Subject: Folding camera drone built on our motor

We make small coreless motors for toy makers and now want a finished product of our own: a foldable camera quadcopter for families in Brazil and Paraguay, flown for fun by handset or phone. We plan 60,000 a year. It sits at the cheap end of the market, so cost matters in every piece.

It must fly on our own motor, which we make for both directions: 8.5 mm across, 20 mm long, with a 1 mm shaft standing out 5 mm. At 3.7 V it runs unloaded at 53,000 rpm, with 0.46 ohm. It gives 0.9 mN m continuously and 1.4 mN m at peak, up to 40,000 rpm.

Folded, with its propellers on, the craft must go into a carrying case of 250 x 180 x 65 mm inside. Take-off mass should stay under 200 g, well clear of the 250 g line for registration. We want 12 minutes of flight on a charge, at 3.7 V nominal and about 19 W. It has to work in warm, damp air up to 40 °C, but not in rain.

The owner should get a live 720p picture on the phone and be able to set the view by hand, anywhere from level to straight down. The craft should hold its place indoors, know its position outdoors, and show at dusk which end is the front. Radio is in the 2.4 GHz band.

The battery must change without tools and charge from any 5 V USB supply. A broken propeller must be replaceable at home with a small screwdriver.

Besides motor winding we run presses, lathes, moulding machines and a board line. Around us are the usual suppliers of castings, springs, rubber, gears, fasteners, printed film, cells and radio modules.

---

**What hovering asks of a small fast motor**

I plan for 150 g at take-off, but a first sum of the pieces comes nearer 170 g, so I size the lift for 170 g, or 0.42 N a rotor. The flight's 19 W decides the propeller. Four 141 mm discs have 0.062 m² in all, and ideal hover takes 1.67 N x 3.3 m/s = 5.6 W. Propellers of 55 mm straight on the motor shafts would take 14 W before any loss. That would leave a brushed motor and a small blade 75 % efficiency between them, which they don't reach. So the propellers are large, slow and geared.

One spur stage of 10 and 64 teeth gives 6.4 to 1. With 90 % efficiency each rotor gets 0.9 x 6.4 x 0.9 = 5.2 mN m continuously, 8.1 mN m at peak, and up to 6,250 rpm. I estimate that hover needs 4.5 mN m at 5,000 rpm, so the motor runs just inside its continuous rating. Both figures need a thrust stand.

**The motor becomes the leg**

A motor 20 mm long has to go somewhere. Lying in the arm it would need right-angle gears, and an arm higher than the 8.4 mm I want. Standing shaft-up, it fills a leg that the craft needs anyway. Its axis is 11.1 mm inboard of the rotor's, and the gears lie in a 28.8 mm drum above.

The wheel is 19.6 mm across at module 0.3 and passes the drum's screw bosses by 0.3 mm. It is acetal, running on a nylon pinion. The pinion's 0.95 mm bore is pressed on the 1 mm shaft, so that it keeps its grip when damp air swells the nylon.

The rotor shaft is 3 mm stainless steel in two oiled bronze bushes. A 2 mm shaft would leave only 0.2 mm of wall round an M1.6 thread, and that thread is how the owner changes a propeller.

**Four arms that meet at the waist**

The rotors stand on a 180 mm square, so the discs clear each other by 39 mm. The arms could fold in two levels, one pair over the other, but the drums are 13.3 mm high, and 56 + 13 mm misses the case's 65 mm. Instead all four lie in one level. The front arms swing 124° rearward and the rear arms 124° forward, on pivots at x ±50, y ±63. An arm of 48.3 mm leaves 0.6 mm between the folded drums, so arms 0.3 mm longer would touch.

The blades stay on. Turned parallel, at 30° across the body, their centre lines are about 25 mm apart and the widest blade is 17.6 mm. The owner has to line them up by hand.

**A hinge and a catch without a spring to buy**

Each arm has a sleeve 8.4 mm high on a 6 mm pin of the lower shell. With 0.15 mm of play it rocks about 1° at worst. A post of the upper shell enters the pin, and one screw pulls the two together.

A metal spring and ball would add two pieces per arm. The ABS carrier that holds the motor can do this work with a leaf 14.5 mm long and 1.6 mm thick, whose tooth drops into a notch at either end of the swing. It presses with about 5.5 N on the crest. With 40° flanks and a friction angle of 17°, 5.5 N x tan 57° x 7.7 mm gives about 65 N mm. That is under 2 N at the drum. At rest in the notch the leaf presses with only 2 N, so the arm starts to move at 24 N mm, three times the rotor's peak torque. Dry ABS on ABS varies, and the bent leaf creeps in the heat, so the force needs a trial at 40 °C.

**Thin shells, many small mouldings**

At 60,000 a year steel moulds pay, and nearly all the structure is ABS. The two shells have 0.9 mm walls to save mass; most smaller pieces have 1.0 mm. Most outer walls get 1° of draft, ribs and posts 0.5°, and the edges of large openings 3°, where steel shuts on steel. Arms, their covers and propellers are handed and need two moulds each. The arm's underside and leg are one moulding, which closes the gear case with three screws.

**A camera head at the chin**

The head turns by hand between two cheeks hooked into a belly module. An O-ring squeezed from 1.2 to 1.0 mm on one trunnion holds it with an estimated 15 mN m. Even the whole module's 14 g at 9 mm would give only 1.2 mN m. Two ribs stop the head at level and at straight down. The lead runs through the other trunnion, so it twists and doesn't rub.

A downward optical-flow camera in the same module holds the craft's place indoors. A satellite receiver with compass sits at the tail. Two white LEDs mark the nose.

**Power from the tail**

A 1,400 mAh cell holds 5.2 Wh; at 19 W that lasts 16 minutes, so a 12-minute flight uses about three quarters. A hatch in the roof would have to get past the flight board, so the pack slides out at the tail instead, on rails, held by a thumb latch in its lid. Its charger and micro-USB socket travel with it.

A blocked motor would draw 3.7 V / 0.46 ohm = 8 A. The flight board therefore reads a 20 milliohm shunt per motor, holds the current to 2.3 A, and stops all four if one stays at that limit.

**Wires through a folding joint**

Each motor's two 0.8 mm leads rise in the leg, run along the arm, drop beside the hinge sleeve and make a slack loop in the shoulder. None runs outside. The video lead has five pins and the satellite lead four, so they can't be swapped.

**Building and mending**

Arms and camera module are finished on the bench. The module, deck and flight board go into the lower shell, then the arms drop on their pins and are plugged in. The upper shell closes everything with twelve screws from below. Pack and propellers come last. To change a propeller, the owner lifts a cap with a nail and undoes one screw.

**Check against the brief**

- Case, 250 x 180 x 65 mm: met, at about 225 x 167 x 58 mm with the blades parked and the camera at its worst angle.
- Under 200 g: met on paper at 150 to 170 g; to be weighed.
- 12 minutes at 19 W and 3.7 V: to be tested; the cell's energy allows it.
- Your motor: fits, and hovers just under its continuous torque; to be tested.
- View from level to straight down: met, with stops drawn at 0° and 90°.
- Live 720p: the camera gives that size, but its USB link may keep the frame rate low; to be tested.
- Holding place indoors, position outdoors: sensors fitted; to be tested.
- Front visible at dusk, 2.4 GHz radio: headlights and radios fitted; visibility and range to be tested.
- Flown by handset or phone: open; the handset isn't in the model yet.
- Battery without tools, 5 V USB charging: met by a thumb latch and a charger that takes a USB 2.0 port's 0.5 A, though 0.5 A needs about 3 hours.
- Propeller changed with a small screwdriver: met, with one cross-recessed M1.6 screw under a hand-lifted cap.
- Warm, damp air to 40 °C: not shown; the motor's temperature in its ABS leg must be worked out, then tested.
- Low cost: not costed.

Weak spots that stay open:

- Between about 14° and 78° of tilt the head's lower edge hangs up to 1.9 mm below the pads. The craft then lands on that edge and its rear pads. The feet must grow by more than 2 mm, for which the case has room.
- Lift is an estimated 1.6 times the weight on a full cell, but only 1.2 times at 3.5 V, so it climbs slowly at the end of a flight. Either the mass must come down toward 150 g, or the flight must end at a higher voltage.
- The pinions must be conditioned before pressing, not used dry from the mould; their drawing must call for it.

design.py (build123d, millimetres) builds the pieces and their assembly, and ends with product, the parts list, where each made piece names the folder of its shop programs. Its other words: bodies: what moves as one, the first standing still; joins: how the copies of a body hold; joints: a tree, each at 0 in the pose drawn; after: joints that move first; holds_by: the pair that keeps a setting, or hand, or load; lifted: off the floor for this move; stops: copies that meet at the end of a range; couples: gears, screws, belts and cables; followers: pushed along until they touch; cables: drawn only; order: each copy with the way it comes from, and how far; show: about six seconds of the product at work; comes_out: pulls right out; limbs: a latch, tab or flap that bends as part of its piece; yearly: how many are made in a year; spec: the ratings, loads, sizes and flows of such a product; drives: what moves each axis; balances: it walks, flies, swims or balances. Part 1 of 3:

FILE: design.py
"""Foldable camera quadcopter: moulded shells, four geared coreless drives on folding arms, a hand-tilted camera and a slide-in pack."""
import math
from functools import cache

from build123d import *


# ---------------------------------------------------------------- mouldings and screws
WALL, SHELL_WALL = 1.0, 0.9  # the two large shells are as thin as ABS fills, to spare the motors
DRAFT = 1.0
RIB_DRAFT = 0.5
SHUT_DRAFT = 3  # edges of openings, where steel shuts on steel
PLAY = 0.2
BIG = dict(d=1.7, length=6, head=3.2, high=1.4, pilot=1.35, clear=2.1, recess=3.6, boss=3.8)  # thread-forming screw 1.7 x 6
SMALL = dict(d=1.4, length=5, head=2.7, high=1.15, pilot=1.1, clear=1.6, recess=3.0, boss=3.2)  # thread-forming screw 1.4 x 5
POD = dict(SMALL, length=6, boss=2.9)  # thread-forming screw 1.4 x 6

# ---------------------------------------------------------------- skeleton
ROTOR_XY = 90
ARM_ANGLE = 34
ARM_L = 48.3
FOLD = 90 + ARM_ANGLE
CORNERS = [("front left", 1, -1), ("rear right", -1, 1), ("front right", -1, -1), ("rear left", 1, 1)]  # the first two take hand A
BLADE_POSE = {-1: 89, 1: 94}

# ---------------------------------------------------------------- shells
BELLY_Z, LEDGE_Z, SPLIT_Z = 8.5, 16.8, 29.8
HULL_Y, TAIL_Y, BELLY_END_Y = -68.5, 54, 48.3
HULL_R = 4
HULL_ROWS = [(HULL_Y, 20.4), (-44, 20.8), (-20, 21.6), (3, 21.8), (31, 20.4), (TAIL_Y + 1, 16.9)]  # y, half width over the bilge
TAIL_ROWS, TAIL_CHAMFER = [(45.5, 15.6, BELLY_Z), (61.6, 10, 11.8)], 34  # one underside for hull and pack: y, half width, z; its chamfers' slope
HULL_FLARE = [(0.6, 17.3), (6, 27), (7, 34)]  # outward, z
NOSE = [(0, -92), (16.7, -91.2), (27.5, -77.7), (28.8, -75)]
FORE_PLAN = NOSE + [(30.3, -62), (31.2, -45), (31.2, -28.5), (19, -9)]
AFT_PLAN = [(27, HULL_Y - 1), (27, -26), (19.8, TAIL_Y)]
CHIN = [(-96, 33.4), (-83, 23.2), (-75, 22.2), (-62, LEDGE_Z), (0, LEDGE_Z)]  # y, z
ROOF_ROWS = [(-94, 15, 39.6, 28, 35.4), (-72, 15, 41, 29, 35.8), (-50, 15, 42.2, 31, 36.2), (-20, 14.5, 43.1, 28, 36.2),
             (15, 13, 42.8, 23.5, 36.4), (TAIL_Y + 2, 10.5, 38.4, 19.5, 34.4)]  # y, crown half width and z, eave half width and z
ROOF_CAMBER = 0.7
HUMP_PLAN, HUMP_ZS = [(24.5, -83), (15, -24)], (35, 44.7)  # the rounded hood behind the horns
HUMP_CORNER, HUMP_EDGE, HUMP_LEAN = 7, 3.5, 12
BROW_Z, BROW_SLOPES = 36.4, (38, 62)  # the roof comes down to the mask at the front and at the corners
SHOULDER_R, SHOULDER_ROOT, SHOULDER_L = 9.2, 11.2, 48
SHOULDER_Z, FORK_Z, SHOULDER_TOP = 17.3, 21, 33
SHOULDER_EDGE = 1.3
FORK_OPEN = {-1: 21, 1: 22.7}  # front and rear, from the pivot
HEEL = 5.4  # the open stop, behind the pivot
EAR = (33.5, 46, 13, 26, 35)  # from the pivot: near end, far end, out to; z from, z to
PIVOT_D, PIVOT_Z = 6, 25.5  # the pin is as long as the arm is high, and the upper shell's post meets it inside
PIVOT_POST, PIVOT_BORE = 3.4, 4  # the post has room in the pin for the scatter of both shells
PIVOT_PLAY, PIVOT_FLOAT = 0.15, 0.1  # of the arm, across the pin and along it
PIVOT_COLLAR, PIVOT_RIBS = 8, (4, 8.4)  # the arm runs on a collar and under ribs: d; count, reach
TRACK_R = (7.1, 8.4)  # detent track
NOTCH = (0.5, 0.7, 40)  # half width at the floor, depth, flank angle, on which the tooth climbs dry without locking
FOLD_STOP, FOLD_STOP_Z = 14.5, 24  # a buttress meets the folded arm so far from its pivot
HEEL_STRUT = ((-6.2, -6.4), (-12.5, -9.2))  # backs the open stop
SHOULDER_SCREWS = [(34, -55.7), (29.8, 50.7)]
BELLY_SCREWS = [(17.1, -56.6), (18.9, 4.2)]
BOSS_CORE_Z = 42.4  # the tall front bosses are cored up to the roof
RECESS_X, RECESS_Z, RECESS_ARCH = 15.6, 27.1, 1.2  # over the camera head
RECESS_HOLE = (13.3, -83.5, 2.2)  # x, y, d
GRILLE = (9, 2.85, 1.85, -7.8, 23.6)  # slots, pitch, width, from y, to y
BELLY_HOLES = [(6.6, 28.6, 5.3), (0, 29, 2.6), (15, -18, 1.6), (9.9, -17.4, 1.6), (16, 0.4, 1.6)]  # x, y, d
LEDGE_HOLES = [(26, -38.5, 2.4), (32.9, 42.7, 2.2), (20.4, 50.6, 2.2)]
BELLY_SLOT = (11.2, 5.2, -17.6)  # wide, long, y
LOCATOR_YS = (-33, -18, 12)
AERIAL = (3, 25, 0.8, 28)  # half-wave dipole for 2.4 GHz: d and length of its sleeve and of its whip
AERIAL_AT, SADDLE_XS = (-24, -30.8, 24), (-22.5, -9)  # the sleeve's end, across the craft

# ---------------------------------------------------------------- nose
MASK_T = 1.1
MASK_SIDE = [(-93, 31), (-83, 23.2), (-75, 22.2), (-75, 35.6), (-80, 36.8), (-91, 39.2), (-93, 39.2)]  # y, z
MASK_DIP = (16.5, 10, 37.3)  # the brow line between the horns: half width at top and bottom, z
MASK_DIP_R = 30
MASK_SCREW = (9, -84, 33)
LAMP_X, LAMP_Z, LAMP_SEAT_Y = 23.1, 31, -78
LAMP_OVAL = (3.4, 4.6)
LAMP_CUP = (5.5, 4.2)  # d, long
LED_D = 3

# ---------------------------------------------------------------- arm and pod: x outward from the rotor, hand A folds toward +y
ARM_W, ARM_Z, ARM_SPLIT, ARM_TOP = 14.6, 21.2, 22.5, 29.6
DRUM_R, DRUM_TOP = 14.4, 34.5
DRUM_VENTS = (6.7, 1.8, 22)  # between the neck's ribs: radius, width, degrees
LOBE_X, LOBE_R, LOBE_TOP = -13.35, 6.6, 34.3
NECK_D, NECK_TOP = 8, 45.1
NECK_RIBS = (6, 7.5, 1.1)  # count, reach, depth; they end inside the wheel's rim
GUARD_SLOT = (17.4, 24.8, 29.3)  # wide, from z, to z
ARM_SCREW_X, ARM_SCREW_Z = -24.7, 22.1
POD_SCREWS = [(4.2, s * 10.8) for s in (1, -1)]
TONGUE = (-26.8, -41.3, 8.6, 5.5)  # the detent's spring, a leaf of the carrier inside the arm: root, tip, width at each
TONGUE_T = 1.6  # it presses with 2 N in the notch and 5.5 N on the crest, so that about 2 N at the drum fold the arm
DETENT_PRELOAD = 0.35  # its tooth is drawn so far into the notch, and the tongue bends back by as much when fitted
TOOTH_PLAY = 0.5  # on each side in the cover's window, so that the tooth doesn't rub there when the notch pushes it aside
RIDGE = (-27.5, -38, 2.6, 0.3, 74)  # a faint swell along the cover: from, to, width, height, lean of its flanks
HINGE_D, HINGE_RIB = 8.3, (12, 26.2, 26.6)  # the arm's sleeve on the pin; reach and lower edge of the rib along the arm, lower edge of the one across
WIRE_NOTCH = 6.8  # wide
COVER_LIP = ARM_W / 2 - WALL - 0.7  # the cover's lips, from the arm's middle
CARRIER_Z, CARRIER_TOP, CARRIER_R = 23.6, 24.7, DRUM_R - WALL - 0.16  # its rim centres it in the drum's taper to 0.1
CARRIER_TAIL = (-21.4, 6.1)  # from here it narrows to the leaf: x, half width
TONGUE_Z = CARRIER_TOP - TONGUE_T
CARRIER_HOLES = (8.4, 5.2, (0, 45, -45, 113, -113))  # for the motor's cooling air: radius, d, angles
PLUG_WINDOW = (-23.1, -18.5, 6.1)  # the motor's plug passes the carrier: from, to, wide
FOOT_ROWS = [(ARM_Z + 0.6, 6.9, 11.9), (1.6, 6, 1.8), (0.6, 5.2, 0.5)]  # z, radius of the lobe, toe
FOOT_SEAT_R = DRUM_R - WALL - 0.13  # the screws' seats are trimmed to enter the drum
FOOT_CORNER, FOOT_CREASE, FOOT_BLEND = 1.4, 0.45, 1  # the flat sides lie behind the lobe by the crease
VENT_XS, VENT_W, VENT_Z = (-1.4, -4.7, -8.0), 1.0, 9.8
SLIT_ANGLES, SLIT_Z = (-72, -22, 22, 72), 6.5
PAD_D, PAD_STEM = 8.4, 3.2

# ---------------------------------------------------------------- drive
MODULE, PINION_TEETH, GEAR_TEETH, SHIFT, DEDENDUM = 0.3, 10, 64, 0.4, 1.4
BACKLASH = (0.02, 0.08)  # off the pinion's teeth and off the wheel's
MOTOR_X = -MODULE * (PINION_TEETH + GEAR_TEETH) / 2
MOTOR_D, MOTOR_L, MOTOR_SHAFT, MOTOR_E, MOTOR_Z = 8.5, 20, 1.0, 5, 27.7  # coreless 8520
SLEEVE_Z, MOTOR_GRIP, SEAT_L = 20.5, 0.1, 2.4  # a moulded bore is straight over its seat and drafted beyond
MOTOR_FLOAT = 0.3  # over the rib in the foot, for the scatter of its length
PINION_H, PINION_GRIP = 3.2, 0.05  # the usual bore for a 1 mm motor shaft, which still grips when the nylon is warm and damp
PINION_Z = MOTOR_Z + MOTOR_E - PINION_H  # pressed until it is flush with the shaft's end
GEAR_Z, GEAR_H, GEAR_HUB_DS, GEAR_RIM_R = 30, 2.4, (5, 5.5), 8.1  # the hub below and above; its gate lies beside the collar
GEAR_HOLES = (6, 5.5, 3.6)  # count, radius, d
BUSH_BORE, BUSH_D, BUSH_L = 3, 5, 3  # ISO 2795, thin series
BUSH_GRIP, BUSH_PROUD, NECK_BORE = 0.02, 0.3, 6.1  # a light press, which strains the ABS by 0.4 %
SHAFT_D = BUSH_BORE - 0.03  # 3 d8 in the bushes' H7
SHAFT_Z, SHAFT_TOP, SHAFT_CHAMFER, SHAFT_FLAT, SHAFT_FLAT_L = 24.3, 49.3, 0.2, 0.3, 4
COLLAR_D, COLLAR_H = 4, 1  # it carries the lift, and the wheel is pressed up against it
BUSH_ZS = (CARRIER_TOP, NECK_TOP - WALL - BUSH_L)
END_FLOAT, WASHER_T = 0.3, 0.3
WASHER_Z = BUSH_ZS[1] - WASHER_T - END_FLOAT / 2
HUB_ZS = (BUSH_ZS[0] + BUSH_L + END_FLOAT / 2, WASHER_Z - COLLAR_H)
PROP_SCREW = dict(d=1.6, length=5, head=3.2, high=1.3, pitch=0.35, core=1.25, tapped=5, drilled=6.5)  # ISO 7045 M1.6 x 5

# ---------------------------------------------------------------- propeller, hand A turns clockwise
PROP_R, PROP_TIP_R = 70.5, 3
PROP_Z, PROP_TOP, PROP_HUB_R, PROP_TOP_R = 45.7, 52, 4.8, 4.3
PROP_STEP = (49.6, 50.8)  # the hub narrows between these heights
PROP_POCKET = 6.2
BLADE_ROWS = [(2, -3.0, 50.6, 2.8, 47.4, 1.5), (9, -5.3, 50.8, 5.8, 46.5, 1.5), (16, -7.3, 50.9, 8.2, 45.7, 1.4), (23, -8.4, 50.8, 9.2, 45.3, 1.3),
              (30, -8.2, 50.5, 8.8, 45.5, 1.3), (37, -7.6, 50.3, 8.2, 45.8, 1.2), (44, -7.1, 50.1, 7.6, 46.0, 1.2), (51, -6.6, 49.9, 7.0, 46.2, 1.1),
              (58, -6.1, 49.7, 6.4, 46.4, 1.1), (65, -5.6, 49.5, 5.8, 46.6, 1.0), (72, -5.1, 49.3, 5.2, 46.8, 1.0)]  # r, leading y and z, trailing y and z, thickness
BLADE_EDGE, BLADE_CAMBER = 0.6, 0.04
CAP_R, CAP_H = 4.2, 3.6
CAP_GAP = 0.5  # under its rim, for a nail and for the hub's gate mark; its skirt stands on the pocket's floor
CAP_RIBS = (6, 30, 0.04)  # crush ribs, which hold it in the pocket and let go at under 10 N: count, degrees wide, bite

# ---------------------------------------------------------------- camera module
CAM_Y, CAM_Z = -82.3, 10.4  # the tilt axis, in the middle of the cheeks' discs
CAM_POSE, CAM_TILT = 10, 90
TRAY_PLAN = [(16.3, HULL_Y), (16.3, -62.5), (14.1, -60.3), (14.1, -22.7)]
TRAY_FLOOR, TRAY_SPLIT, TRAY_TOP = BELLY_Z + WALL, 11, 17.4
HOOK_WALL = 1.2  # of the tray's ends and of the tangs, which carry the head
CHEEK_R, CHEEK_X, CHEEK_EDGE, CHEEK_REAR = 8.7, (12.3, 16.5), 0.6, (6.5, 16.9)  # the last: from z, to z where it meets the tray
CHEEK_HOLE = (-6.8, 1.4)  # ahead of the axis, d
CHEEK_RINGS, RING_EDGE = [(6.9, 17.8), (5, 18.6)], 0.3  # radius, x
TANG_Y, TANG_HOOK_X, TANG_PLAY = -63.2, 11.1, 0.05  # a cheek's tang lies between tray and lid, hooked behind their front wall
TRUNNION_D, TRUNNION_BORE, TRUNNION_XS, TRUNNION_COLLAR = 5, 3, (-16, 15.5), 8.4  # both stay in their bearings when the cheeks spread; the lead turns beyond the left one
BEARING_DS, CABLE_SLOT = (7.2, 8.8), 1.6  # the bosses in the left and the right cheek
STOP_TAB = (4.9, 6.5, 3.5, 13.8)  # on the head's right side, between two ribs of the cheek: from, to radius; thickness; out to
STOP_RIB = 1.3  # the longer of the two, which stops the head when it looks ahead
BARREL = (10.4, 7.3, 3.5, -53, -28)  # x, z, radius, from y, to y
BARREL_GROOVES = (-46, -42.4, -38.8, -35.2, -31.6)
CROSS_BARREL = (-56.5, 7, 3.3, 8.3)  # y, z, radius, half length
CROSS_GROOVES = (-6.2, -2.1, 2.1, 6.2)
EYE = (-39, 3.5, 9.2, 4.6)  # y, z, boss d, window d
EYE_RING, EYE_GROOVE = (12.6, 5.8), (7.2, 0.6, 0.3)  # d, z; d, wide, deep
EYE_PAD, EYE_PAD_Z = [(7.7, -54.1), (7.7, -36.6), (3.2, -32.1)], 6.4  # the flat between the barrels
TRAY_RIB_XS, TRAY_RIB_YS = (-4.6, -2.3, 0, 2.3, 4.6), (-31.8, -24)
TRAY_SCREWS = [(0, -64.4), (10.8, -25.6)]
LID_SCREW = (-6, -64.8)  # it keeps the module shut before that goes into the belly
VIDEO_WINDOW = (-7.7, 7.7, -29.8, -24.4)  # way for the video lead: x and y from, to
VIDEO_VENT = (-53.2, -33.4, 12.5)  # open top over the processor: from y, to y, sill
VIDEO = (23, 32, 0.8, -45.2, 12)  # wide, long, thick, y, z
VIDEO_PEGS = [(-9.5, -13.8), (9.5, -13.8), (0, 13.8)]
VIDEO_SOCKET_X, VIDEO_FRONT_X, VIDEO_PITCH = 5.2, 4.2, 1
VIDEO_SOCKET, VIDEO_PLUG, VIDEO_MOUTH = (6, 4.25, 2.9), (5, 5, 2.8), 15.2  # JST SH with four pins: wide, deep, high; the mouths, from the board's middle
VIDEO_NOSE = (4.8, 3, 1.9)  # what enters the socket: wide, deep, high
VIDEO_HOLE, VIDEO_POST, VIDEO_CORNER = 1.6, 2.8, 1
HEAD_W, HEAD_H, HEAD_R, HEAD_BULGE = 22.2, 17.1, 3.0, (0.8, 0.85)  # over the bright rim; the sides and the top bow out
HEAD_SWELL, HEAD_TAPER = 0.55, 3.5  # the head is so much fuller at the axis, and tapers to the rim
HEAD_FRONT, HEAD_BACK, HEAD_EDGE = 8.5, 11, 2.5
HEAD_POST = 2  # the front half's posts reach so far into the back
BEZEL_W = 0.6  # what the faceplate leaves free of the bright frame
BEZEL_FRAME, BEZEL_T = 1.8, 0.3  # its whole width, and its strip
FACE_T = 0.25  # tinted self-adhesive film
FACE_WALL, FACE_Z = HEAD_FRONT - WALL, HEAD_FRONT + BEZEL_T
LENS_X, LENS_D, LENS_WINDOW = -5, 5.8, 4.9
HEAD_SCREWS = [(2, 4.2), (2, -4.2)]
SENSOR = (8, 3.5)  # camera module's square body and its depth
FLOW_BOARD = 12  # square
ORING_BORE, ORING_CORD = 5, 1.2
ORING_SEAT = (7, 1.7)  # in the right cheek, where the ring is squeezed to 1 on the trunnion: d, deep

# ---------------------------------------------------------------- battery, deck and flight board
PACK_X, PACK_YS, PACK_ZS = 15.5, (-15.8, TAIL_ROWS[-1][0]), (10.1, 23.1)
LID_T = 1.0
PACK_SPLIT = PACK_ZS[1] - LID_T
PACK_TAIL = (16.6, 14.5)  # its end carries on the hull's sides: half width behind the hull, and at the very end
PACK_NOSE, PACK_BILGE = 1, 1.6  # chamfers under its nose and along its sides; the bay's mouth follows the second, and refuses a pack that is upside down
SILL_Z, RAIL_X, RAIL_RAMP = PACK_ZS[0] - 0.3, 13.4, 4
CELL = (28, 50, 10, 21)  # wide, long, thick, y
LATCH = (40, 59.5, 16, 50.5, 0.7)  # root y, tip y, width, catch y, bite
LATCH_T, THUMB_RIBS = 1.3, (3, 2, 2.4)  # it lets go at 4 to 6 N; count, pitch, height
LATCH_TRAVEL = 5.5  # degrees
PACK_BOARD = (28, 9, 0.8, -10.2, 20.5)  # wide, long, thick, y, z of its lower face, which carries the parts
PACK_BOARD_CORNER, PACK_LEADS_X, THERMISTOR_PAD = 0.6, -9.2, (2.6, -7.25)
SOCKET = (9, 6, 5.6)
PLUG = (13.6, 3.8, SOCKET[2], PACK_BOARD[4] - SOCKET[2] / 2)  # wide, deep, high, z
PLUG_Y, PLUG_STEM = PACK_YS[0] - 1.2, 8  # its face; the width of the stem by which it hangs under the flight board
PIN_D, PIN_PITCH, PIN_L = 1.6, 4.8, 4.5
USB = (7.5, 5, 2.6, 9.2)  # USB micro-B: wide, deep, high, x
PACK_PORTS = [(0, SOCKET[0] - 1.4, PLUG[3] - 1.6), (USB[3], USB[0] + 0.1, PACK_BOARD[4] - USB[2])]  # x, wide, sill
BAY_X = PACK_X + 0.3
DECK_Z, DECK_Y = PACK_ZS[1] + 0.3, -24
DECK_WINDOWS = (22.6, [(-14, 13), (16, 35)])  # they cool the cell: wide; from y, to y
GUIDES = [(-9, 16), (36, DECK_Z)]  # ribs beside the pack: y, top
BOARD = (32, 48, 1.0, 27.5)  # wide, long, thick, z
BOARD_SCREWS, BOARD_CORNER = [(13.2, -21.2), (13.2, 21.2)], 2
DECK_SCREWS = [(17.8, y) for _, y in BOARD_SCREWS]
MOTOR_SOCKETS = [(12.4, -13.4, 90), (-12.4, 13.4, -90), (-12.4, -13.4, 90), (12.4, 13.4, -90)]  # JST PH: x, y, turn
LAMP_SOCKETS = [(7.4, -21, 0), (-7.4, -21, 0)]  # 1.25 pitch
LINK_SOCKET, DATA_SOCKET = (4.7, -14, 0), (-4.3, -14, 0)  # five pins for the video board and four for the satellite receiver, so that the leads can't be swapped
SOCKET_KINDS = {"motor": (5.9, 4.5, 6.0), "lamp": (4.25, 3.2, 4.2), "data": (6.75, 3.2, 4.2), "link": (8, 3.2, 4.2)}  # JST PH and PicoBlade: long, wide, high
BATTERY_PADS, AERIAL_PAD = (2.4, -19.4), (14.2, 4.5)
SWITCH_Y, SWITCH_H, SWITCH_TRAVEL = 19, 5, 0.25
BUTTON_D, BUTTON_TOP, BUTTON_GUIDE, BUTTON_COLLAR, PLUNGER_D = 5.6, 43, 39, 38.4, 3.5
BAROMETER, BAROMETER_SIZE, FOAM = (-12.5, 4), (2, 2.5, 0.95), (6, 3, 0.8)  # the foam, which the sensor dents by a third: square, thick, corner
GNSS = (15, 5.5, 11, 41)  # square, thick, its shield can, y


# ================================================================ features
def both(points):
    """The points and their mirror images on the other side of the craft."""
    return [(s * p[0], *p[1:]) for p in points for s in ((1, -1) if p[0] else (1,))]


def outline(points):
    """A flat face within the corners, facing up."""
    face = Face(Wire.make_polygon([(*p, 0) for p in points]))
    return face if face.normal_at().Z > 0 else -face


def symmetric(half, inset=0):
    """A plan from its left half, moved inward by inset."""
    face = outline(half + [(-x, y) for x, y in reversed(half) if x])
    return outline([(v.X, v.Y) for v in (e.start_point() for e in face.outer_wire().offset_2d(-inset, Kind.INTERSECTION).order_edges())]) if inset else face


def prism(plan, z0, z1, angle=DRAFT):
    """The plan at z0, drawn up or down to z1 and narrowing by the draft."""
    way = Vector(0, 0, math.copysign(1, z1 - z0))
    solid = Solid.extrude(plan.faces()[0].moved(Pos(0, 0, z0)), (0, 0, z1 - z0))
    sides = [f for f in solid.faces() if abs(f.normal_at().Z) < 0.5]
    return solid.draft(sides, Plane((0, 0, z0), z_dir=way), angle) if angle else solid


def slab(x0, x1, y0, y1, z0, z1, angle=0):
    return prism(outline([(x0, y0), (x1, y0), (x1, y1), (x0, y1)]), z0, z1, angle)


def pin(x, y, d, root, tip, angle=RIB_DRAFT):
    """A round post or core pin, d across at its tip."""
    high = abs(tip - root)
    place = Plane((x, y, root), x_dir=(1, 0, 0), z_dir=(0, 0, tip - root))
    return Solid.make_cone(d / 2 + high * math.tan(math.radians(angle)), d / 2, high, place) if angle else Solid.make_cylinder(d / 2, high, place)


def lead_in(x, y, d, z, way, size=0.3):
    """The chamfer at the mouth of a hole that runs from z along way."""
    return Solid.make_cone(d / 2 + size + 0.1, d / 2 - 0.1, size + 0.2, Plane((x, y, z - 0.1 * way), x_dir=(1, 0, 0), z_dir=(0, 0, way)))


def pilot(x, y, screw, z, depth):
    """The hole in which a screw forms its thread, from its chamfered mouth at z."""
    r, way, taper = screw["pilot"] / 2, math.copysign(1, depth), abs(depth) / 2 * math.tan(math.radians(RIB_DRAFT))
    return turned([(0, z - 0.1 * way), (r + 0.35, z - 0.1 * way), (r + taper, z + 0.25 * way), (r - taper, z + depth), (0, z + depth)]).moved(Pos(x, y))


def counterbore(x, y, screw, mouth, seat):
    """The recess for a screw's head, and the clearance hole through the wall behind its seat."""
    r, hole, past = screw["recess"] / 2, screw["clear"] / 2, seat + math.copysign(WALL + 0.3, seat - mouth)
    return turned([(0, mouth), (r + abs(seat - mouth) * math.tan(math.radians(RIB_DRAFT)), mouth), (r, seat), (hole, seat), (hole, past), (0, past)]).moved(Pos(x, y))


def rib(a, b, root, tip, thick=0.9):
    """A drafted rib from a to b."""
    a, b = Vector(a), Vector(b)
    side = (b - a).normalized().cross(Vector(0, 0, 1)) * (thick / 2 + abs(tip - root) * math.tan(math.radians(RIB_DRAFT)))
    return prism(outline([(p.X, p.Y) for p in (a + side, b + side, b - side, a - side)]), root, tip, RIB_DRAFT)


def across(profile, x0, x1):
    """A side profile (y, z) drawn from x0 to x1."""
    return Solid.extrude(Face(Wire.make_polygon([(x0, y, z) for y, z in profile])), (x1 - x0, 0, 0))


def lengthwise(profile, y0, y1):
    """The left half of a cross section (x, z), mirrored and drawn from y0 to y1."""
    return Solid.extrude(Face(Wire.make_polygon([(s * x, y0, z) for s in (1, -1) for x, z in profile[::s]])), (0, y1 - y0, 0))


def turned(profile, arc=360):
    """A profile (r, z) revolved about z."""
    return Solid.revolve(Face(Wire.make_polygon([(r, 0, z) for r, z in profile])), arc, Axis.Z)


def polar(r, angle):
    return r * math.cos(math.radians(angle)), r * math.sin(math.radians(angle))


def mirrored(shape, hand, about=Plane.XZ):
    return shape if hand > 0 else shape.mirror(about)


def pair(shape):
    return [shape, shape.mirror(Plane.YZ)]


def hand_of(corner):
    return -corner[1] * corner[2]


def rotor_place(corner):
    _, sx, sy = corner
    return Location((sx * ROTOR_XY, sy * ROTOR_XY, 0), (0, 0, sy * ARM_ANGLE if sx > 0 else 180 - sy * ARM_ANGLE))


def pivot_place(corner):
    return rotor_place(corner) * Pos(-ARM_L, 0, 0)


def at_pivot(shape, corner):
    """A shoulder feature, drawn about the pivot for hand A, at that corner."""
    return mirrored(shape, hand_of(corner)).moved(pivot_place(corner))


PIVOTS = [(pivot_place(c).position.X, pivot_place(c).position.Y) for c in CORNERS]
REAR = [c for c in CORNERS if c[2] > 0]
SHELL_SCREWS = [(*p, PIVOT_Z) for p in PIVOTS + both(SHOULDER_SCREWS)] + [(*p, SPLIT_Z) for p in both(BELLY_SCREWS)]  # x, y, where boss and post meet
TRAY_POSTS = both(TRAY_SCREWS) + [LID_SCREW]


# ================================================================ skin of the body: inset 0 is the outside, SHELL_WALL the room within
def hull(inset):
    sections = []
    for y, w in HULL_ROWS:
        y, r, z = y + inset * (y == HULL_Y), HULL_R - inset, BELLY_Z + HULL_R
        with BuildLine(Plane.XZ.offset(-y)) as section:
            x, flare = w - HULL_R, [(w + out - inset * 1.1, high) for out, high in HULL_FLARE]
            bilge = [(x, z - r), (x + polar(r, -48)[0], z + polar(r, -48)[1]), (x + polar(r, -7)[0], z + polar(r, -7)[1])]
            for s in (1, -1):
                ThreePointArc(*[(s * a, b) for a, b in bilge])
                Polyline(*[(s * a, b) for a, b in [bilge[-1], *flare]])
            Line((-x, z - r), bilge[0])
            Line((-flare[-1][0], flare[-1][1]), flare[-1])
        sections.append(section.wire())
    return Solid.make_loft(sections)


def tail(inset):
    """All that lies above the tail's rising underside and its chamfers."""
    (y0, w0, z0), (y1, w1, z1) = TAIL_ROWS
    sections = []
    for y in (HULL_Y - 5, y1 + 5):
        k = (y - y0) / (y1 - y0)
        w, z = w0 + (w1 - w0) * k - 0.35 * inset, z0 + (z1 - z0) * k + 1.02 * inset
        out, up = polar(40, TAIL_CHAMFER)
        half = [(w, z), (w + out, z + up), (w + out, z + 80)]
        sections.append(Wire.make_polygon([(s * x, y, h) for s in (1, -1) for x, h in half[::s]]))
    return Solid.make_loft(sections, ruled=True)


def behind_tail(inset):
    """All that lies behind the lower shell's end, which leans."""
    y, lean = TAIL_Y - inset, math.tan(math.radians(SHUT_DRAFT))
    return across([(y - SPLIT_Z * lean, 0), (y + 10 * lean, SPLIT_Z + 10), (y + 20, SPLIT_Z + 10), (y + 20, 0)], -30, 30)


def hump(inset):
    foot, top = HUMP_ZS
    with BuildSketch() as plan:
        add(symmetric(HUMP_PLAN, inset * 1.02))
        fillet(plan.vertices(), HUMP_CORNER - inset)
    solid = prism(plan.sketch, foot, top - inset, HUMP_LEAN)
    return solid.fillet(HUMP_EDGE - inset, solid.faces().sort_by(Axis.Z)[-1].edges())


def roof(inset):
    sections = []
    for y, crown, top, eave, low in ROOF_ROWS:
        slope = (top - ROOF_CAMBER - low) / (eave - crown)
        drop = inset * math.hypot(1, slope)
        top, low, wide = top - inset, low - drop, 1.4
        edge = (crown - (drop - inset) / slope, top - ROOF_CAMBER)
        foot = (edge[0] + (eave - edge[0]) * wide, edge[1] + (low - edge[1]) * wide)
        with BuildLine(Plane.XZ.offset(-y)) as section:
            ThreePointArc((-edge[0], edge[1]), (0, top), edge)
            Polyline(edge, foot, (foot[0] + 3, 20), (-foot[0] - 3, 20), (-foot[0], foot[1]), (-edge[0], edge[1]))
        sections.append(section.wire())
    return Solid.make_loft(sections)


def shoulder(inset, z0, z1):
    r, root = SHOULDER_R - inset, SHOULDER_ROOT - inset
    touch = polar(r, 90 - math.degrees(math.atan((root - r) / SHOULDER_L)))
    with BuildSketch() as plan:
        with BuildLine():
            ThreePointArc((touch[0], -touch[1]), (r, 0), touch)
            Polyline(touch, (-SHOULDER_L, root), (-SHOULDER_L, -root), (touch[0], -touch[1]))
        make_face()
    solid = prism(plan.sketch, z0, z1)
    return solid.chamfer(SHOULDER_EDGE - 0.6 * inset, None, solid.faces().sort_by(Axis.Z)[-1 if z1 > z0 else 0].edges())


def ear(inset, z0, z1):
    near, far, out = EAR[:3]
    solid = slab(-far + inset, -near - inset, -out + 5 + inset, out - inset, z0, z1, DRAFT)
    return solid.fillet(1.4 - inset, solid.edges().filter_by(lambda e: abs(e.center().Z - z0) > 0.1))


def chin(inset):
    return across([(y + inset * 0.3 * (z > LEDGE_Z), z + inset * 1.05) for y, z in CHIN] + [(0, 50), (CHIN[0][0], 50)], -40, 40)


def tray_pocket(grow):
    """The belly's pocket for the camera module and the chin's recess for its head."""
    plan = [(x, y - 3 * (y == HULL_Y)) for x, y in TRAY_PLAN]
    r = (RECESS_X ** 2 + RECESS_ARCH ** 2) / (2 * RECESS_ARCH)
    arch = Solid.make_cylinder(r + grow, 40, Plane((0, NOSE[0][1] - 5, RECESS_Z - r), x_dir=(1, 0, 0), z_dir=(0, 1, 0)))
    return [prism(symmetric(plan, -PLAY - grow - 0.05), BELLY_Z - 2, TRAY_TOP + grow, RIB_DRAFT),
            slab(-RECESS_X - grow, RECESS_X + grow, NOSE[0][1] - 2, HULL_Y + grow + 0.2, LEDGE_Z - 2, RECESS_Z + grow + 1, DRAFT) & arch]


@cache
def lower_skin(inset):
    top = SPLIT_Z + inset
    with BuildPart() as skin:
        add(prism(symmetric(AFT_PLAN, inset), top, BELLY_Z - 1) & hull(inset))
        add(tail(inset), mode=Mode.INTERSECT)
        add(behind_tail(inset + 0.02), mode=Mode.SUBTRACT)
        add(prism(symmetric(FORE_PLAN, inset), top, LEDGE_Z - 1) & chin(inset))
        add([at_pivot(shoulder(inset, top, SHOULDER_Z + inset), c) for c in CORNERS])
        add([at_pivot(ear(inset, top, EAR[3] + inset), c) for c in REAR])
        add(tray_pocket(inset), mode=Mode.SUBTRACT)
    return skin.part


@cache
def upper_skin(inset):
    foot = SPLIT_Z - inset
    with BuildPart() as skin:
        add([prism(symmetric(plan, inset), foot, 50) for plan in (FORE_PLAN, AFT_PLAN)])
        add(roof(inset), mode=Mode.INTERSECT)
        for a, b, slope in [((-1, NOSE[0][1]), (1, NOSE[0][1]), BROW_SLOPES[0]), (*NOSE[1:3], BROW_SLOPES[1]), (*[(-x, y) for x, y in NOSE[2:0:-1]], BROW_SLOPES[1])]:
            out = (Vector(b) - Vector(a)).normalized().cross(Vector(0, 0, 1))
            normal = out * polar(1, slope)[1] + Vector(0, 0, polar(1, slope)[0])
            split(bisect_by=Plane(Vector(*a, BROW_Z) - out * MASK_T - normal * inset, z_dir=normal), keep=Keep.BOTTOM)
        add(hump(inset))
        add([at_pivot(shoulder(inset, foot, SHOULDER_TOP - inset), c) for c in CORNERS])
        add([at_pivot(ear(inset, foot, EAR[4] - inset), c) for c in REAR])
    return skin.part


def mask_zone(inset, y):
    """All that lies ahead of y and outside the nose moved inward by inset."""
    return slab(-40, 40, -100, y, 15, 50) - prism(symmetric(NOSE + [(30.3, -62)], inset), 10, 55, 0)


def fork(corner):
    """The opening in which an arm swings."""
    back, wide = -FORK_OPEN[corner[2]], SHOULDER_ROOT + 2
    return at_pivot(prism(outline([(wide, -wide), (wide, wide), (back, wide), (back, 3), (-HEEL, 3), (-HEEL, -wide)]), FORK_Z, SPLIT_Z + 2, -SHUT_DRAFT), corner)


def fold_stop(corner):
    """The buttress between the folded arm's side and the fork's back wall."""
    side, floor = ARM_W / 2 - 0.02, SHOULDER_Z + SHELL_WALL / 2
    back = (FORK_OPEN[corner[2]] + 0.6 + polar(FOLD_STOP, FOLD)[0]) / polar(1, FOLD)[1]
    face = slab(FOLD_STOP - 2.2, FOLD_STOP + 0.9, side, side + 1.15, floor, FOLD_STOP_Z, RIB_DRAFT)
    return at_pivot(face.fuse(rib((FOLD_STOP - 0.4, side + 0.5), (FOLD_STOP - 0.4, back), floor, FOLD_STOP_Z - 0.2, SHELL_WALL)).rotate(Axis.Z, FOLD), corner)


def detent_notches():
    """For the open and the folded arm."""
    half, deep, flank = NOTCH
    mouth = half + (deep + 0.2) / math.tan(math.radians(flank))
    notch = across([(-half, FORK_Z - deep), (half, FORK_Z - deep), (mouth, FORK_Z + 0.2), (-mouth, FORK_Z + 0.2)], TRACK_R[0] - 0.5, SHOULDER_R + 0.3)
    return [at_pivot(notch.rotate(Axis.Z, a), c) for c in CORNERS for a in (0, FOLD)]


def video_vent():
    y0, y1, sill = VIDEO_VENT
    x = TRAY_PLAN[-1][0] + WALL + 0.8
    return slab(-x, x, y0, y1, sill, TRAY_TOP + 2, -SHUT_DRAFT)


def bay_mouth():
    """It follows the pack's section; behind the belly's end it is open below, and the pack's tail fills it."""
    x, top, lean = BAY_X - PACK_BILGE - PLAY, SPLIT_Z + 2, math.tan(math.radians(RIB_DRAFT))
    knee = SILL_Z + BAY_X - x
    head = (BAY_X + (top - knee) * lean, top)
    return lengthwise([(x, SILL_Z), (BAY_X, knee), head], BELLY_END_Y - 2.2, BELLY_END_Y).fuse(lengthwise([(BAY_X - (knee - BELLY_Z) * lean, BELLY_Z), head], BELLY_END_Y, TAIL_Y + 2))


def mask_notches():
    x, y, z = MASK_SCREW
    return pair(slab(x - 0.95, x + 0.95, y - 1, y + 2, z - 0.95, z + 4))


# ================================================================ body
def make_lower_shell():
    floor = BELLY_Z + SHELL_WALL / 2
    with BuildPart() as inside:
        # screw bosses
        add([pin(x, y, BIG["recess"] + 1.8, floor, z) for x, y, z in SHELL_SCREWS if (x, y) not in PIVOTS])
        # shoulders: detent track, the heel stop's strut, cross wall
        with BuildSketch() as track:
            Circle(TRACK_R[1])
            Circle(TRACK_R[0], mode=Mode.SUBTRACT)
            Polygon((0, 0), polar(20, -25), polar(20, 55), polar(20, FOLD + 16), align=None, mode=Mode.INTERSECT)
        add([at_pivot(prism(track.sketch, SHOULDER_Z, FORK_Z, 0), c) for c in CORNERS])
        add([at_pivot(rib(*HEEL_STRUT, SHOULDER_Z, SPLIT_Z - 0.6, SHELL_WALL), c) for c in CORNERS])
        add([at_pivot(rib((-FORK_OPEN[c[2]] - 0.6, SHOULDER_ROOT), (-FORK_OPEN[c[2]] - 0.6, 1.5), SHOULDER_Z, SPLIT_Z - 0.3, 1.4), c) for c in CORNERS])
        # saddles for the video aerial
        _, y, z = AERIAL_AT
        add([rib((x, y - 2.2), (x, y + 2.2), floor, z - 0.6, SHELL_WALL) for x in SADDLE_XS])
        add(pin(0, 0, AERIAL[0] + 0.06, 0, AERIAL[1], 0).rotate(Axis.Y, 90).moved(Pos(AERIAL_AT)), mode=Mode.SUBTRACT)
        # battery bay: the mouth's corners, rails that rise from the sill, side guides, deck posts, the plug's cradle
        add(rib(*both([(BAY_X + 4, BELLY_END_Y - 0.5)]), floor, SILL_Z + PACK_BILGE + 1, 1.4))
        start, end = PACK_YS[0] + 1, BELLY_END_Y - 1.8
        add(pair(across([(start, floor), (end + 1, floor), (end + 1, SILL_Z - 0.1), (end, SILL_Z - 0.1), (end - RAIL_RAMP, PACK_ZS[0]), (start, PACK_ZS[0])], RAIL_X - SHELL_WALL / 2, RAIL_X + SHELL_WALL / 2)))
        for x, y in DECK_SCREWS:
            add(pair(pin(x, y, SMALL["boss"] + 0.4, floor, DECK_Z)))
            add(pair(rib((x, y), (x + 9, y), floor, DECK_Z - 1)))
        add([side for y, top in GUIDES for side in pair(rib((BAY_X, y), (BAY_X + 7, y), floor, top))])
        x, back, front = PLUG[0] / 2 + 0.6, TRAY_PLAN[-1][1] + 0.8, PACK_YS[0] - 0.55
        add(pair(rib((x, back), (x, front + 0.4), floor, DECK_Z)))
        add(pair(rib((x + 0.3, front), (x - 1.7, front), floor, DECK_Z)))
        add(rib(*both([(DECK_SCREWS[0][0], back + 0.5)]), floor, DECK_Z))  # also bears the deck under the board's front posts
    with BuildPart() as shell:
        add(lower_skin(0))
        add(lower_skin(SHELL_WALL) - inside.part, mode=Mode.SUBTRACT)
        add([fork(c) for c in CORNERS] + [bay_mouth(), mask_zone(MASK_T + 0.1, NOSE[-1][1] + 0.1)], mode=Mode.SUBTRACT)
        # stops for the open and the folded arm, and pivots
        heel = slab(-HEEL - 1.3, -HEEL + 0.03, 0.3 - SHOULDER_R, -HEEL, SHOULDER_Z + SHELL_WALL - 0.1, SPLIT_Z - 0.3, RIB_DRAFT) & shoulder(SHELL_WALL / 3, SPLIT_Z, SHOULDER_Z + SHELL_WALL / 2)
        add([at_pivot(heel, c) for c in CORNERS])
        add([fold_stop(c) for c in CORNERS])
        r, foot, collar, top = PIVOT_D / 2, SHOULDER_Z + SHELL_WALL / 2, ARM_Z - PIVOT_FLOAT / 2, ARM_TOP - PIVOT_FLOAT
        pivot = turned([(0, foot), (PIVOT_COLLAR / 2 + 0.05, foot), (PIVOT_COLLAR / 2, collar), (r + (top - collar) * math.tan(math.radians(RIB_DRAFT)), collar), (r, top - 0.4), (r - 0.25, top), (0, top)])
        pivot = pivot.cut(pin(0, 0, PIVOT_BORE, top + 1, PIVOT_Z), lead_in(0, 0, PIVOT_BORE + 0.05, top, -1, 0.2))
        add([pivot.moved(Pos(x, y)) for x, y in PIVOTS])
        add(detent_notches(), mode=Mode.SUBTRACT)
        # lugs for the nose mask
        x, y, z = MASK_SCREW
        add(pair(slab(x - 2.6, x + 2.6, y - 0.08, y + 1.4, RECESS_Z + 0.05, z + 2, RIB_DRAFT)))
        add(mask_notches(), mode=Mode.SUBTRACT)
        # screw recesses
        add([counterbore(x, y, BIG, BELLY_Z - 1, z - SHELL_WALL) for x, y, z in SHELL_SCREWS] + [pilot(x, y, SMALL, DECK_Z, -5.5) for x, y in both(DECK_SCREWS)], mode=Mode.SUBTRACT)
        add([pin(x, y, BIG["clear"], TRAY_TOP - 1, TRAY_TOP + 2, 0) for x, y in both(TRAY_SCREWS)], mode=Mode.SUBTRACT)
        add([slab(*VIDEO_WINDOW, TRAY_TOP - 1, TRAY_TOP + 2), video_vent(), pin(*LID_SCREW, BIG["recess"] + PLAY, TRAY_TOP - 1, TRAY_TOP + 2, 0)], mode=Mode.SUBTRACT)
        # grille, finger slot and drain holes
        count, pitch, wide, y0, y1 = GRILLE
        with BuildSketch(Plane.XY.offset(BELLY_Z)):
            with Locations((0, (y0 + y1) / 2)), GridLocations(pitch, 0, count, 1):
                RectangleRounded(wide, y1 - y0, 0.6)
            with Locations((0, BELLY_SLOT[2])):
                RectangleRounded(*BELLY_SLOT[:2], 0.8)
            for x, y, d in both(BELLY_HOLES):
                with Locations((x, y)):
                    Circle(d / 2)
        extrude(amount=SHELL_WALL + 0.1, both=True, mode=Mode.SUBTRACT)
        add([pin(x, y, d, LEDGE_Z - 1, SHOULDER_Z + SHELL_WALL + 1, 0) for x, y, d in both(LEDGE_HOLES)], mode=Mode.SUBTRACT)
        add(pair(pin(*RECESS_HOLE, RECESS_Z - 2, RECESS_Z + 2, 0)), mode=Mode.SUBTRACT)
    return shell.part


def make_upper_shell():
    with BuildPart() as inside:
        add([pin(x, y, BIG["boss"], 46, z) for x, y, z in SHELL_SCREWS if z == SPLIT_Z])
        add([side for y in LOCATOR_YS for side in pair(rib((half_width(y) - SHELL_WALL - 2.1, y), (half_width(y), y), 44, SPLIT_Z))])
        # guide for the button
        add(pin(0, SWITCH_Y, BUTTON_D + 2.4, 45, BUTTON_GUIDE))
    with BuildPart() as shell:
        add(upper_skin(0))
        add(upper_skin(SHELL_WALL) - inside.part, mode=Mode.SUBTRACT)
        add(mask_zone(MASK_T + 0.1, NOSE[-1][1] + 0.1), mode=Mode.SUBTRACT)
        # posts that reach down to the shoulders' bosses
        add([pin(x, y, PIVOT_POST if (x, y) in PIVOTS else BIG["boss"], SHOULDER_TOP - SHELL_WALL / 2, z) for x, y, z in SHELL_SCREWS if z < SPLIT_Z])
        # ribs that brace the pivots' posts and bear on the arms
        count, reach = PIVOT_RIBS
        add([at_pivot(rib(polar(1, k * 360 / count), polar(reach, k * 360 / count), SHOULDER_TOP - SHELL_WALL + 0.2, ARM_TOP + PIVOT_FLOAT / 2), c) for c in CORNERS for k in range(count)])
        add([pilot(x, y, BIG, z, 6.4) for x, y, z in SHELL_SCREWS], mode=Mode.SUBTRACT)
        add(pair(pin(*BELLY_SCREWS[0], BIG["pilot"] - 0.25, SPLIT_Z + 6, BOSS_CORE_Z)), mode=Mode.SUBTRACT)
        # ribs that find the lower shell's rim
        add([side for y in LOCATOR_YS for side in pair(slab(half_width(y) - SHELL_WALL - 1.8, half_width(y) - SHELL_WALL - PLAY, y - 0.45, y + 0.45, SPLIT_Z, SPLIT_Z - 1.5))])
        add([pin(0, SWITCH_Y, BUTTON_D + 2 * PLAY, BUTTON_GUIDE - 1, BUTTON_TOP + 1), lead_in(0, SWITCH_Y, BUTTON_D + 2 * PLAY, BUTTON_GUIDE, 1)], mode=Mode.SUBTRACT)
    return shell.part


def half_width(y):
    """Of the body at the split."""
    return max(x0 + (x1 - x0) * (y - y0) / (y1 - y0) for plan in (FORE_PLAN, AFT_PLAN) for (x0, y0), (x1, y1) in zip(plan, plan[1:]) if y0 <= y <= y1)


def along_y(shape, x, y, z, way=1):
    """A feature drawn along z, laid along y."""
    return shape.moved(Plane((x, y, z), x_dir=(1, 0, 0), z_dir=(0, way, 0)).location)


def oval(grow):
    with BuildSketch() as section:
        Ellipse(LAMP_OVAL[0] / 2 + grow, LAMP_OVAL[1] / 2 + grow)
    return section.sketch


def nose_body(inset):
    return prism(symmetric(NOSE + [(30.3, -62)], inset), 15, 45, 0)


def make_nose_mask():
    x, y, z = MASK_SCREW
    with BuildPart() as mask:
        add(nose_body(0))
        add(nose_body(MASK_T), mode=Mode.SUBTRACT)
        add(across(MASK_SIDE, -40, 40), mode=Mode.INTERSECT)
        wide, narrow, low = MASK_DIP
        with BuildSketch(Plane.XZ.offset(85)):
            dip = Polygon((-narrow, low), (narrow, low), (wide + 1, 39.5), (-wide - 1, 39.5), align=None)
            fillet(dip.vertices().group_by(Axis.Y)[0], MASK_DIP_R)
        extrude(amount=10, mode=Mode.SUBTRACT)
        # sleeves for the lenses, bosses for the screws
        add(pair(along_y(prism(oval(0.9), 0, 10, 0), LAMP_X, LAMP_SEAT_Y, LAMP_Z, -1) & nose_body(MASK_T / 2)))
        add(pair(along_y(prism(oval(0), -1, 12, 0), LAMP_X, LAMP_SEAT_Y, LAMP_Z, -1)), mode=Mode.SUBTRACT)
        add(pair(along_y(pin(0, 0, SMALL["boss"], 7, 0), x, y, z, -1)))
        add(pair(along_y(pilot(0, 0, SMALL, 0, 6), x, y, z, -1)), mode=Mode.SUBTRACT)
    return mask.part


def make_headlight_lens():
    """Along z from its seat; the tip is cut flush with the mask's facet."""
    (x0, y0), (x1, y1) = NOSE[1:3]
    slope = (y1 - y0) / (x1 - x0)
    reach = LAMP_SEAT_Y - (y0 + (LAMP_X - x0) * slope) + 0.2
    with BuildPart() as lens:
        add(prism(oval(-0.05), 0, 10, 0))
        split(bisect_by=Plane((0, 0, reach), z_dir=(slope, 0, 1)), keep=Keep.BOTTOM)
        add(pin(0, 0, LAMP_CUP[0] - 0.1, -LAMP_CUP[1], 0))
        add([pin(0, 0, LED_D + 0.06, -LAMP_CUP[1] - 1, -1.2, 0), lead_in(0, 0, LED_D, -LAMP_CUP[1], 1, 0.2)], mode=Mode.SUBTRACT)
        add(turned([(0, -1.2), (LED_D / 2 + 0.03, -1.2), (1.1, -0.3), (0, 0.1)]), mode=Mode.SUBTRACT)
    return lens.part


def make_power_button():
    """From the top of the switch's plunger, onto which it is pressed."""
    top, collar = (z - BOARD_TOP - SWITCH_H for z in (BUTTON_TOP, BUTTON_COLLAR))
    grip = 1.1
    with BuildPart() as button:
        add(pin(0, 0, BUTTON_D - 0.1, collar, top))
        fillet(button.edges().sort_by(Axis.Z)[-1], 0.6)
        add([pin(0, 0, BUTTON_D + 2, collar - WALL, collar, 0), pin(0, 0, BUTTON_D - 0.1, collar - WALL, -grip)])
        add([pin(0, 0, PLUNGER_D - 0.7, -1, top - 1.2), pin(0, 0, PLUNGER_D - 0.06, -grip - 1, 0, 0), lead_in(0, 0, PLUNGER_D, -grip, 1, 0.2)], mode=Mode.SUBTRACT)
    return button.part

def make_deck():
    top = DECK_Z + WALL
    with BuildPart() as deck:
        with BuildSketch(Plane.XY.offset(DECK_Z)):
            with Locations((0, (DECK_Y + TAIL_Y) / 2)):
                Rectangle(2 * (BAY_X - PLAY), TAIL_Y - DECK_Y)
            for x, y in both(DECK_SCREWS):
                with Locations((x * 0.92, y)):
                    SlotCenterToCenter(abs(x) * 0.16, 4.2)
                with Locations((x, y)):
                    Circle(SMALL["clear"] / 2, mode=Mode.SUBTRACT)
            wide, spans = DECK_WINDOWS
            for y0, y1 in spans:
                with Locations((0, (y0 + y1) / 2)):
                    RectangleRounded(wide, y1 - y0, 3, mode=Mode.SUBTRACT)
            with Locations((0, LATCH[3] - 1.9)):  # the pack's catch
                Rectangle(LATCH[2] - 2, 4, mode=Mode.SUBTRACT)
            with Locations((0, PLUG_Y)):  # the battery plug comes down through here
                RectangleRounded(PLUG[0] + 1, 2 * PLUG[1] + 1, 0.6, mode=Mode.SUBTRACT)
        extrude(amount=WALL)
        add(rib((-BAY_X + PLAY, TAIL_Y - 0.55), (BAY_X - PLAY, TAIL_Y - 0.55), top, SPLIT_Z - 0.1, WALL))
        x = BAY_X - PLAY - 0.6
        add(pair(rib((x, BOARD_SCREWS[0][1]), (x, TAIL_Y - 0.6), top, top + 1.8, WALL)))
        add(rib(*both([(BOARD_SCREWS[0][0], DECK_Y + 1.7)]), top, top + 1.6, WALL))
        _, _, can, y = GNSS
        add(pair(rib((can / 2 + 0.65, y - 3), (can / 2 + 0.65, y + 3), top, top + 1.2, WALL)))  # they place the satellite receiver
        for x, y in both(BOARD_SCREWS):
            add(pin(x, y, SMALL["boss"] + 0.4, top, BOARD[3]))
            add(pilot(x, y, SMALL, BOARD[3], DECK_Z - 1 - BOARD[3]), mode=Mode.SUBTRACT)
    return deck.part


# ================================================================ arm and pod
def beam_plan(inset, end):
    """The arm seen from above, from its root to x = end: round where it swings, square at the heel."""
    r, heel = ARM_W / 2 - inset, -ARM_L - HEEL + 0.02 + inset
    with BuildSketch() as plan:
        with Locations((-ARM_L, 0)):
            Circle(r)
        Polygon((heel, -r), (end, -r), (end, r), (-ARM_L, r), (-ARM_L, 0), (heel, 0), align=None)
    return plan.sketch


def circle(r, x=0):
    return Face(Wire.make_circle(r, Plane((x, 0, 0))))


@cache
def arm_skin(inset):
    foot = ARM_SPLIT - inset
    with BuildPart() as skin:
        for plan, z0, z1, edge in [(beam_plan(inset, -5), foot, ARM_TOP, 0.4), (circle(DRUM_R - inset), foot, DRUM_TOP, 0.8), (circle(LOBE_R - inset, LOBE_X), ARM_TOP - 2, LOBE_TOP, 0.5)]:
            solid = prism(plan, z0, z1 - inset)
            add(solid if inset else solid.fillet(edge, solid.faces().sort_by(Axis.Z)[-1].edges()))
    return skin.part


def guard_slot(end=DRUM_R + 1):
    wide, z0, z1 = GUARD_SLOT
    return across([(-wide / 2, z0), (wide / 2, z0), (wide / 2, z1), (-wide / 2, z1)], 9, end)


@cache
def arm():
    with BuildPart() as part:
        add(arm_skin(0))
        add(arm_skin(WALL), mode=Mode.SUBTRACT)
        add(lead_in(0, 0, 2 * (DRUM_R - WALL), ARM_SPLIT, 1), mode=Mode.SUBTRACT)
        # neck with its ribs and the upper bush's seat, and vents between the ribs
        add(pin(0, 0, NECK_D - 0.1, DRUM_TOP - WALL / 2, NECK_TOP))
        count, reach, deep = NECK_RIBS
        add([rib(polar(NECK_BORE / 2 + 0.55, k * 360 / count), polar(reach, k * 360 / count), DRUM_TOP - WALL / 2, DRUM_TOP - WALL - deep) for k in range(count)])
        ceiling, bore, seat, grip, lip = DRUM_TOP - WALL, NECK_BORE / 2, BUSH_ZS[1] + BUSH_PROUD, (BUSH_D - BUSH_GRIP) / 2, BUSH_ZS[1] + BUSH_L
        add(turned([(0, ceiling - 0.1), (bore + 0.45, ceiling - 0.1), (bore + 0.07, ceiling + 0.3), (bore, seat - 0.6), (grip, seat), (grip, lip), (BUSH_BORE / 2 + 0.3, lip),
                    (BUSH_BORE / 2 + 0.3, NECK_TOP + 1), (0, NECK_TOP + 1)]), mode=Mode.SUBTRACT)
        r, wide, arc = DRUM_VENTS
        with BuildSketch(Plane.XY.offset(ceiling)):
            with PolarLocations(0, count, 180 / count):
                SlotArc(Edge.make_circle(r, start_angle=-arc / 2, end_angle=arc / 2), wide)
        extrude(amount=WALL, mode=Mode.SUBTRACT)
        add(guard_slot(), mode=Mode.SUBTRACT)
        # bosses for the foot's screws, joined to the drum's wall, and the post for the cover's; the carrier is clamped against all three
        for x, y in POD_SCREWS:
            add([pin(x, y, POD["boss"], ceiling + 0.2, CARRIER_TOP), rib((x, y), Vector(x, y).normalized() * (DRUM_R - 0.75), ceiling + 0.2, CARRIER_TOP, POD["boss"] - 0.6)])
            add(pilot(x, y, POD, CARRIER_TOP, ceiling - CARRIER_TOP), mode=Mode.SUBTRACT)
        add(pin(ARM_SCREW_X, 0, SMALL["boss"], ARM_TOP - WALL / 2, CARRIER_TOP))
        add(pilot(ARM_SCREW_X, 0, POD, CARRIER_TOP, ARM_SCREW_Z + POD["length"] + 0.5 - CARRIER_TOP), mode=Mode.SUBTRACT)
        # sleeve for the pivot, tied to roof and walls
        reach, along, athwart = HINGE_RIB
        roof, side = ARM_TOP - WALL / 2, ARM_W / 2 - WALL / 2
        add([pin(-ARM_L, 0, HINGE_D, roof, ARM_Z), rib((-ARM_L, 0), (reach - ARM_L, 0), roof, along, WALL), rib((-ARM_L, -side), (-ARM_L, side), roof, athwart, 1.6)])
        add([pin(-ARM_L, 0, PIVOT_D + PIVOT_PLAY, ARM_Z, ARM_TOP), lead_in(-ARM_L, 0, PIVOT_D + 2 * PIVOT_PLAY, ARM_Z, 1, 0.25)], mode=Mode.SUBTRACT)
    return part.part


def make_arm_a():
    return arm()


def make_arm_b():
    with BuildPart() as part:
        add(arm())
        mirror(about=Plane.XZ, mode=Mode.REPLACE)
    return part.part


def tooth_half_width():
    """Of the detent's tooth: at its tip, and of its stem; and the height of its tip."""
    half, deep, flank = NOTCH
    low, slope = FORK_Z - deep + 0.15 - DETENT_PRELOAD, math.tan(math.radians(flank))
    half += 0.15 / slope
    return half, half + (ARM_Z - low) / slope, low


def carrier_slit():
    """It lets the sleeve spring, and the motor's leads pass."""
    return slab(PLUG_WINDOW[1] - 1, MOTOR_X - 2, -1.3, 1.3, SLEEVE_Z - 1, MOTOR_Z + WALL + 0.1, RIB_DRAFT)


def make_carrier():
    top, (tail_x, tail_y), (root, tip, root_w, tip_w), neck = CARRIER_TOP, CARRIER_TAIL, TONGUE, ARM_SCREW_X
    with BuildPart() as carrier:
        with BuildSketch(Plane.XY.offset(CARRIER_Z)):
            Circle(CARRIER_R)
            Polygon((0, -tail_y), (0, tail_y), (tail_x, tail_y), (neck, root_w / 2), (neck, -root_w / 2), (tail_x, -tail_y), align=None)
            with Locations(*POD_SCREWS):
                Circle(POD["clear"] / 2, mode=Mode.SUBTRACT)
            r, d, angles = CARRIER_HOLES
            with Locations(*[polar(r, a) for a in angles]):
                Circle(d / 2, mode=Mode.SUBTRACT)
            x0, x1, wide = PLUG_WINDOW
            with Locations(((x0 + x1) / 2, 0)):
                RectangleRounded(x1 - x0, wide, 0.5, mode=Mode.SUBTRACT)
        extrude(amount=top - CARRIER_Z)
        # the detent's leaf, clamped by the cover's screw, with the tooth that reaches down through the cover
        start = PLUG_WINDOW[0] - 0.02
        add(prism(outline([(x, s * w / 2) for s in (1, -1) for x, w in [(start, root_w), (root, root_w), (tip, tip_w)][::s]]), top, TONGUE_Z, 0))
        add(pin(ARM_SCREW_X, 0, POD["clear"], TONGUE_Z - 1, top + 1, 0), mode=Mode.SUBTRACT)
        half, stem, low = tooth_half_width()
        add(across([(-stem, TONGUE_Z), (stem, TONGUE_Z), (stem, ARM_Z), (half, low), (-half, low), (-stem, ARM_Z)], tip, -ARM_L + TRACK_R[1]))
        # split sleeve for the motor
        add([pin(MOTOR_X, 0, MOTOR_D + 2, top, MOTOR_Z + WALL, DRAFT), pin(MOTOR_X, 0, MOTOR_D + 2, CARRIER_Z, SLEEVE_Z, RIB_DRAFT)])
        r = (MOTOR_D - MOTOR_GRIP) / 2
        add(turned([(0, SLEEVE_Z - 0.1), (r + 0.45, SLEEVE_Z - 0.1), (r + 0.06, SLEEVE_Z + 0.3), (r, MOTOR_Z - SEAT_L), (r, MOTOR_Z), (2.8, MOTOR_Z), (2.7, MOTOR_Z + 2), (0, MOTOR_Z + 2)]).moved(Pos(MOTOR_X, 0)), mode=Mode.SUBTRACT)
        add(carrier_slit(), mode=Mode.SUBTRACT)
        # seat of the lower bush
        mouth = top + BUSH_L - BUSH_PROUD
        add(pin(0, 0, NECK_D - 0.1, top, mouth))
        add([pin(0, 0, BUSH_D - BUSH_GRIP, mouth + 1, top, 0), lead_in(0, 0, BUSH_D, mouth, -1), pin(0, 0, BUSH_BORE + 0.6, CARRIER_Z - 1, top + 1, 0)], mode=Mode.SUBTRACT)
    return carrier.part


def foot_skin(inset, top=FOOT_ROWS[0][0]):
    (z0, w0, toe0), (z1, w1, toe1), (z2, w2, toe2) = FOOT_ROWS
    k = (top - z1) / (z0 - z1)
    rows = [(top, w1 + (w0 - w1) * k, toe1 + (toe0 - toe1) * k), (z1 + 0.45 * inset, w1, toe1 + 0.2 * inset), (z2 + inset, w2 + 0.5 * inset, toe2 + 0.7 * inset)]
    sections = []
    for z, w, toe in rows:
        r, toe, corner = w - inset, toe - 1.12 * inset, FOOT_CORNER - 0.55 * inset
        w = r - FOOT_CREASE - 0.1 * inset
        crease = LOBE_X + math.sqrt(r ** 2 - w ** 2)
        with BuildLine(Plane.XY.offset(z)) as section:
            ThreePointArc((crease, w), (LOBE_X - r, 0), (crease, -w))
            Polyline((crease, -w), (toe - corner, -w), (toe, corner - w), (toe, w - corner), (toe - corner, w), (crease, w))
        sections.append(section.wire())
    return Solid.make_loft(sections, ruled=True)


def foot_blend():
    """Between the flat sides and the flange."""
    top, r, toe = FOOT_ROWS[0]
    w, low = r - FOOT_CREASE - 0.1, top - FOOT_BLEND - 0.3
    return across([(-w, low), (w, low), (w + FOOT_BLEND + 0.2, top), (-w - FOOT_BLEND - 0.2, top)], LOBE_X + 2, toe - FOOT_CORNER - 0.8)


def foot_vents():
    y = FOOT_ROWS[0][1] - FOOT_CREASE + FOOT_BLEND + 0.1
    return [slab(x - VENT_W / 2, x + VENT_W / 2, -y, y, VENT_Z, ARM_SPLIT + 2, -RIB_DRAFT) for x in VENT_XS]


def foot_slits():
    return [slab(-8, -4.7, -VENT_W / 2, VENT_W / 2, SLIT_Z, -1, -RIB_DRAFT).rotate(Axis.Z, a).moved(Pos(LOBE_X, 0)) for a in SLIT_ANGLES]


def cover_trough(grow):
    """It thins the cover between its lips."""
    side = COVER_LIP - 0.6 + grow
    return slab(-ARM_L + 3 - grow, LOBE_X - LOBE_R - 1 + grow, -side, side, ARM_Z + WALL - grow, ARM_SPLIT + 1)
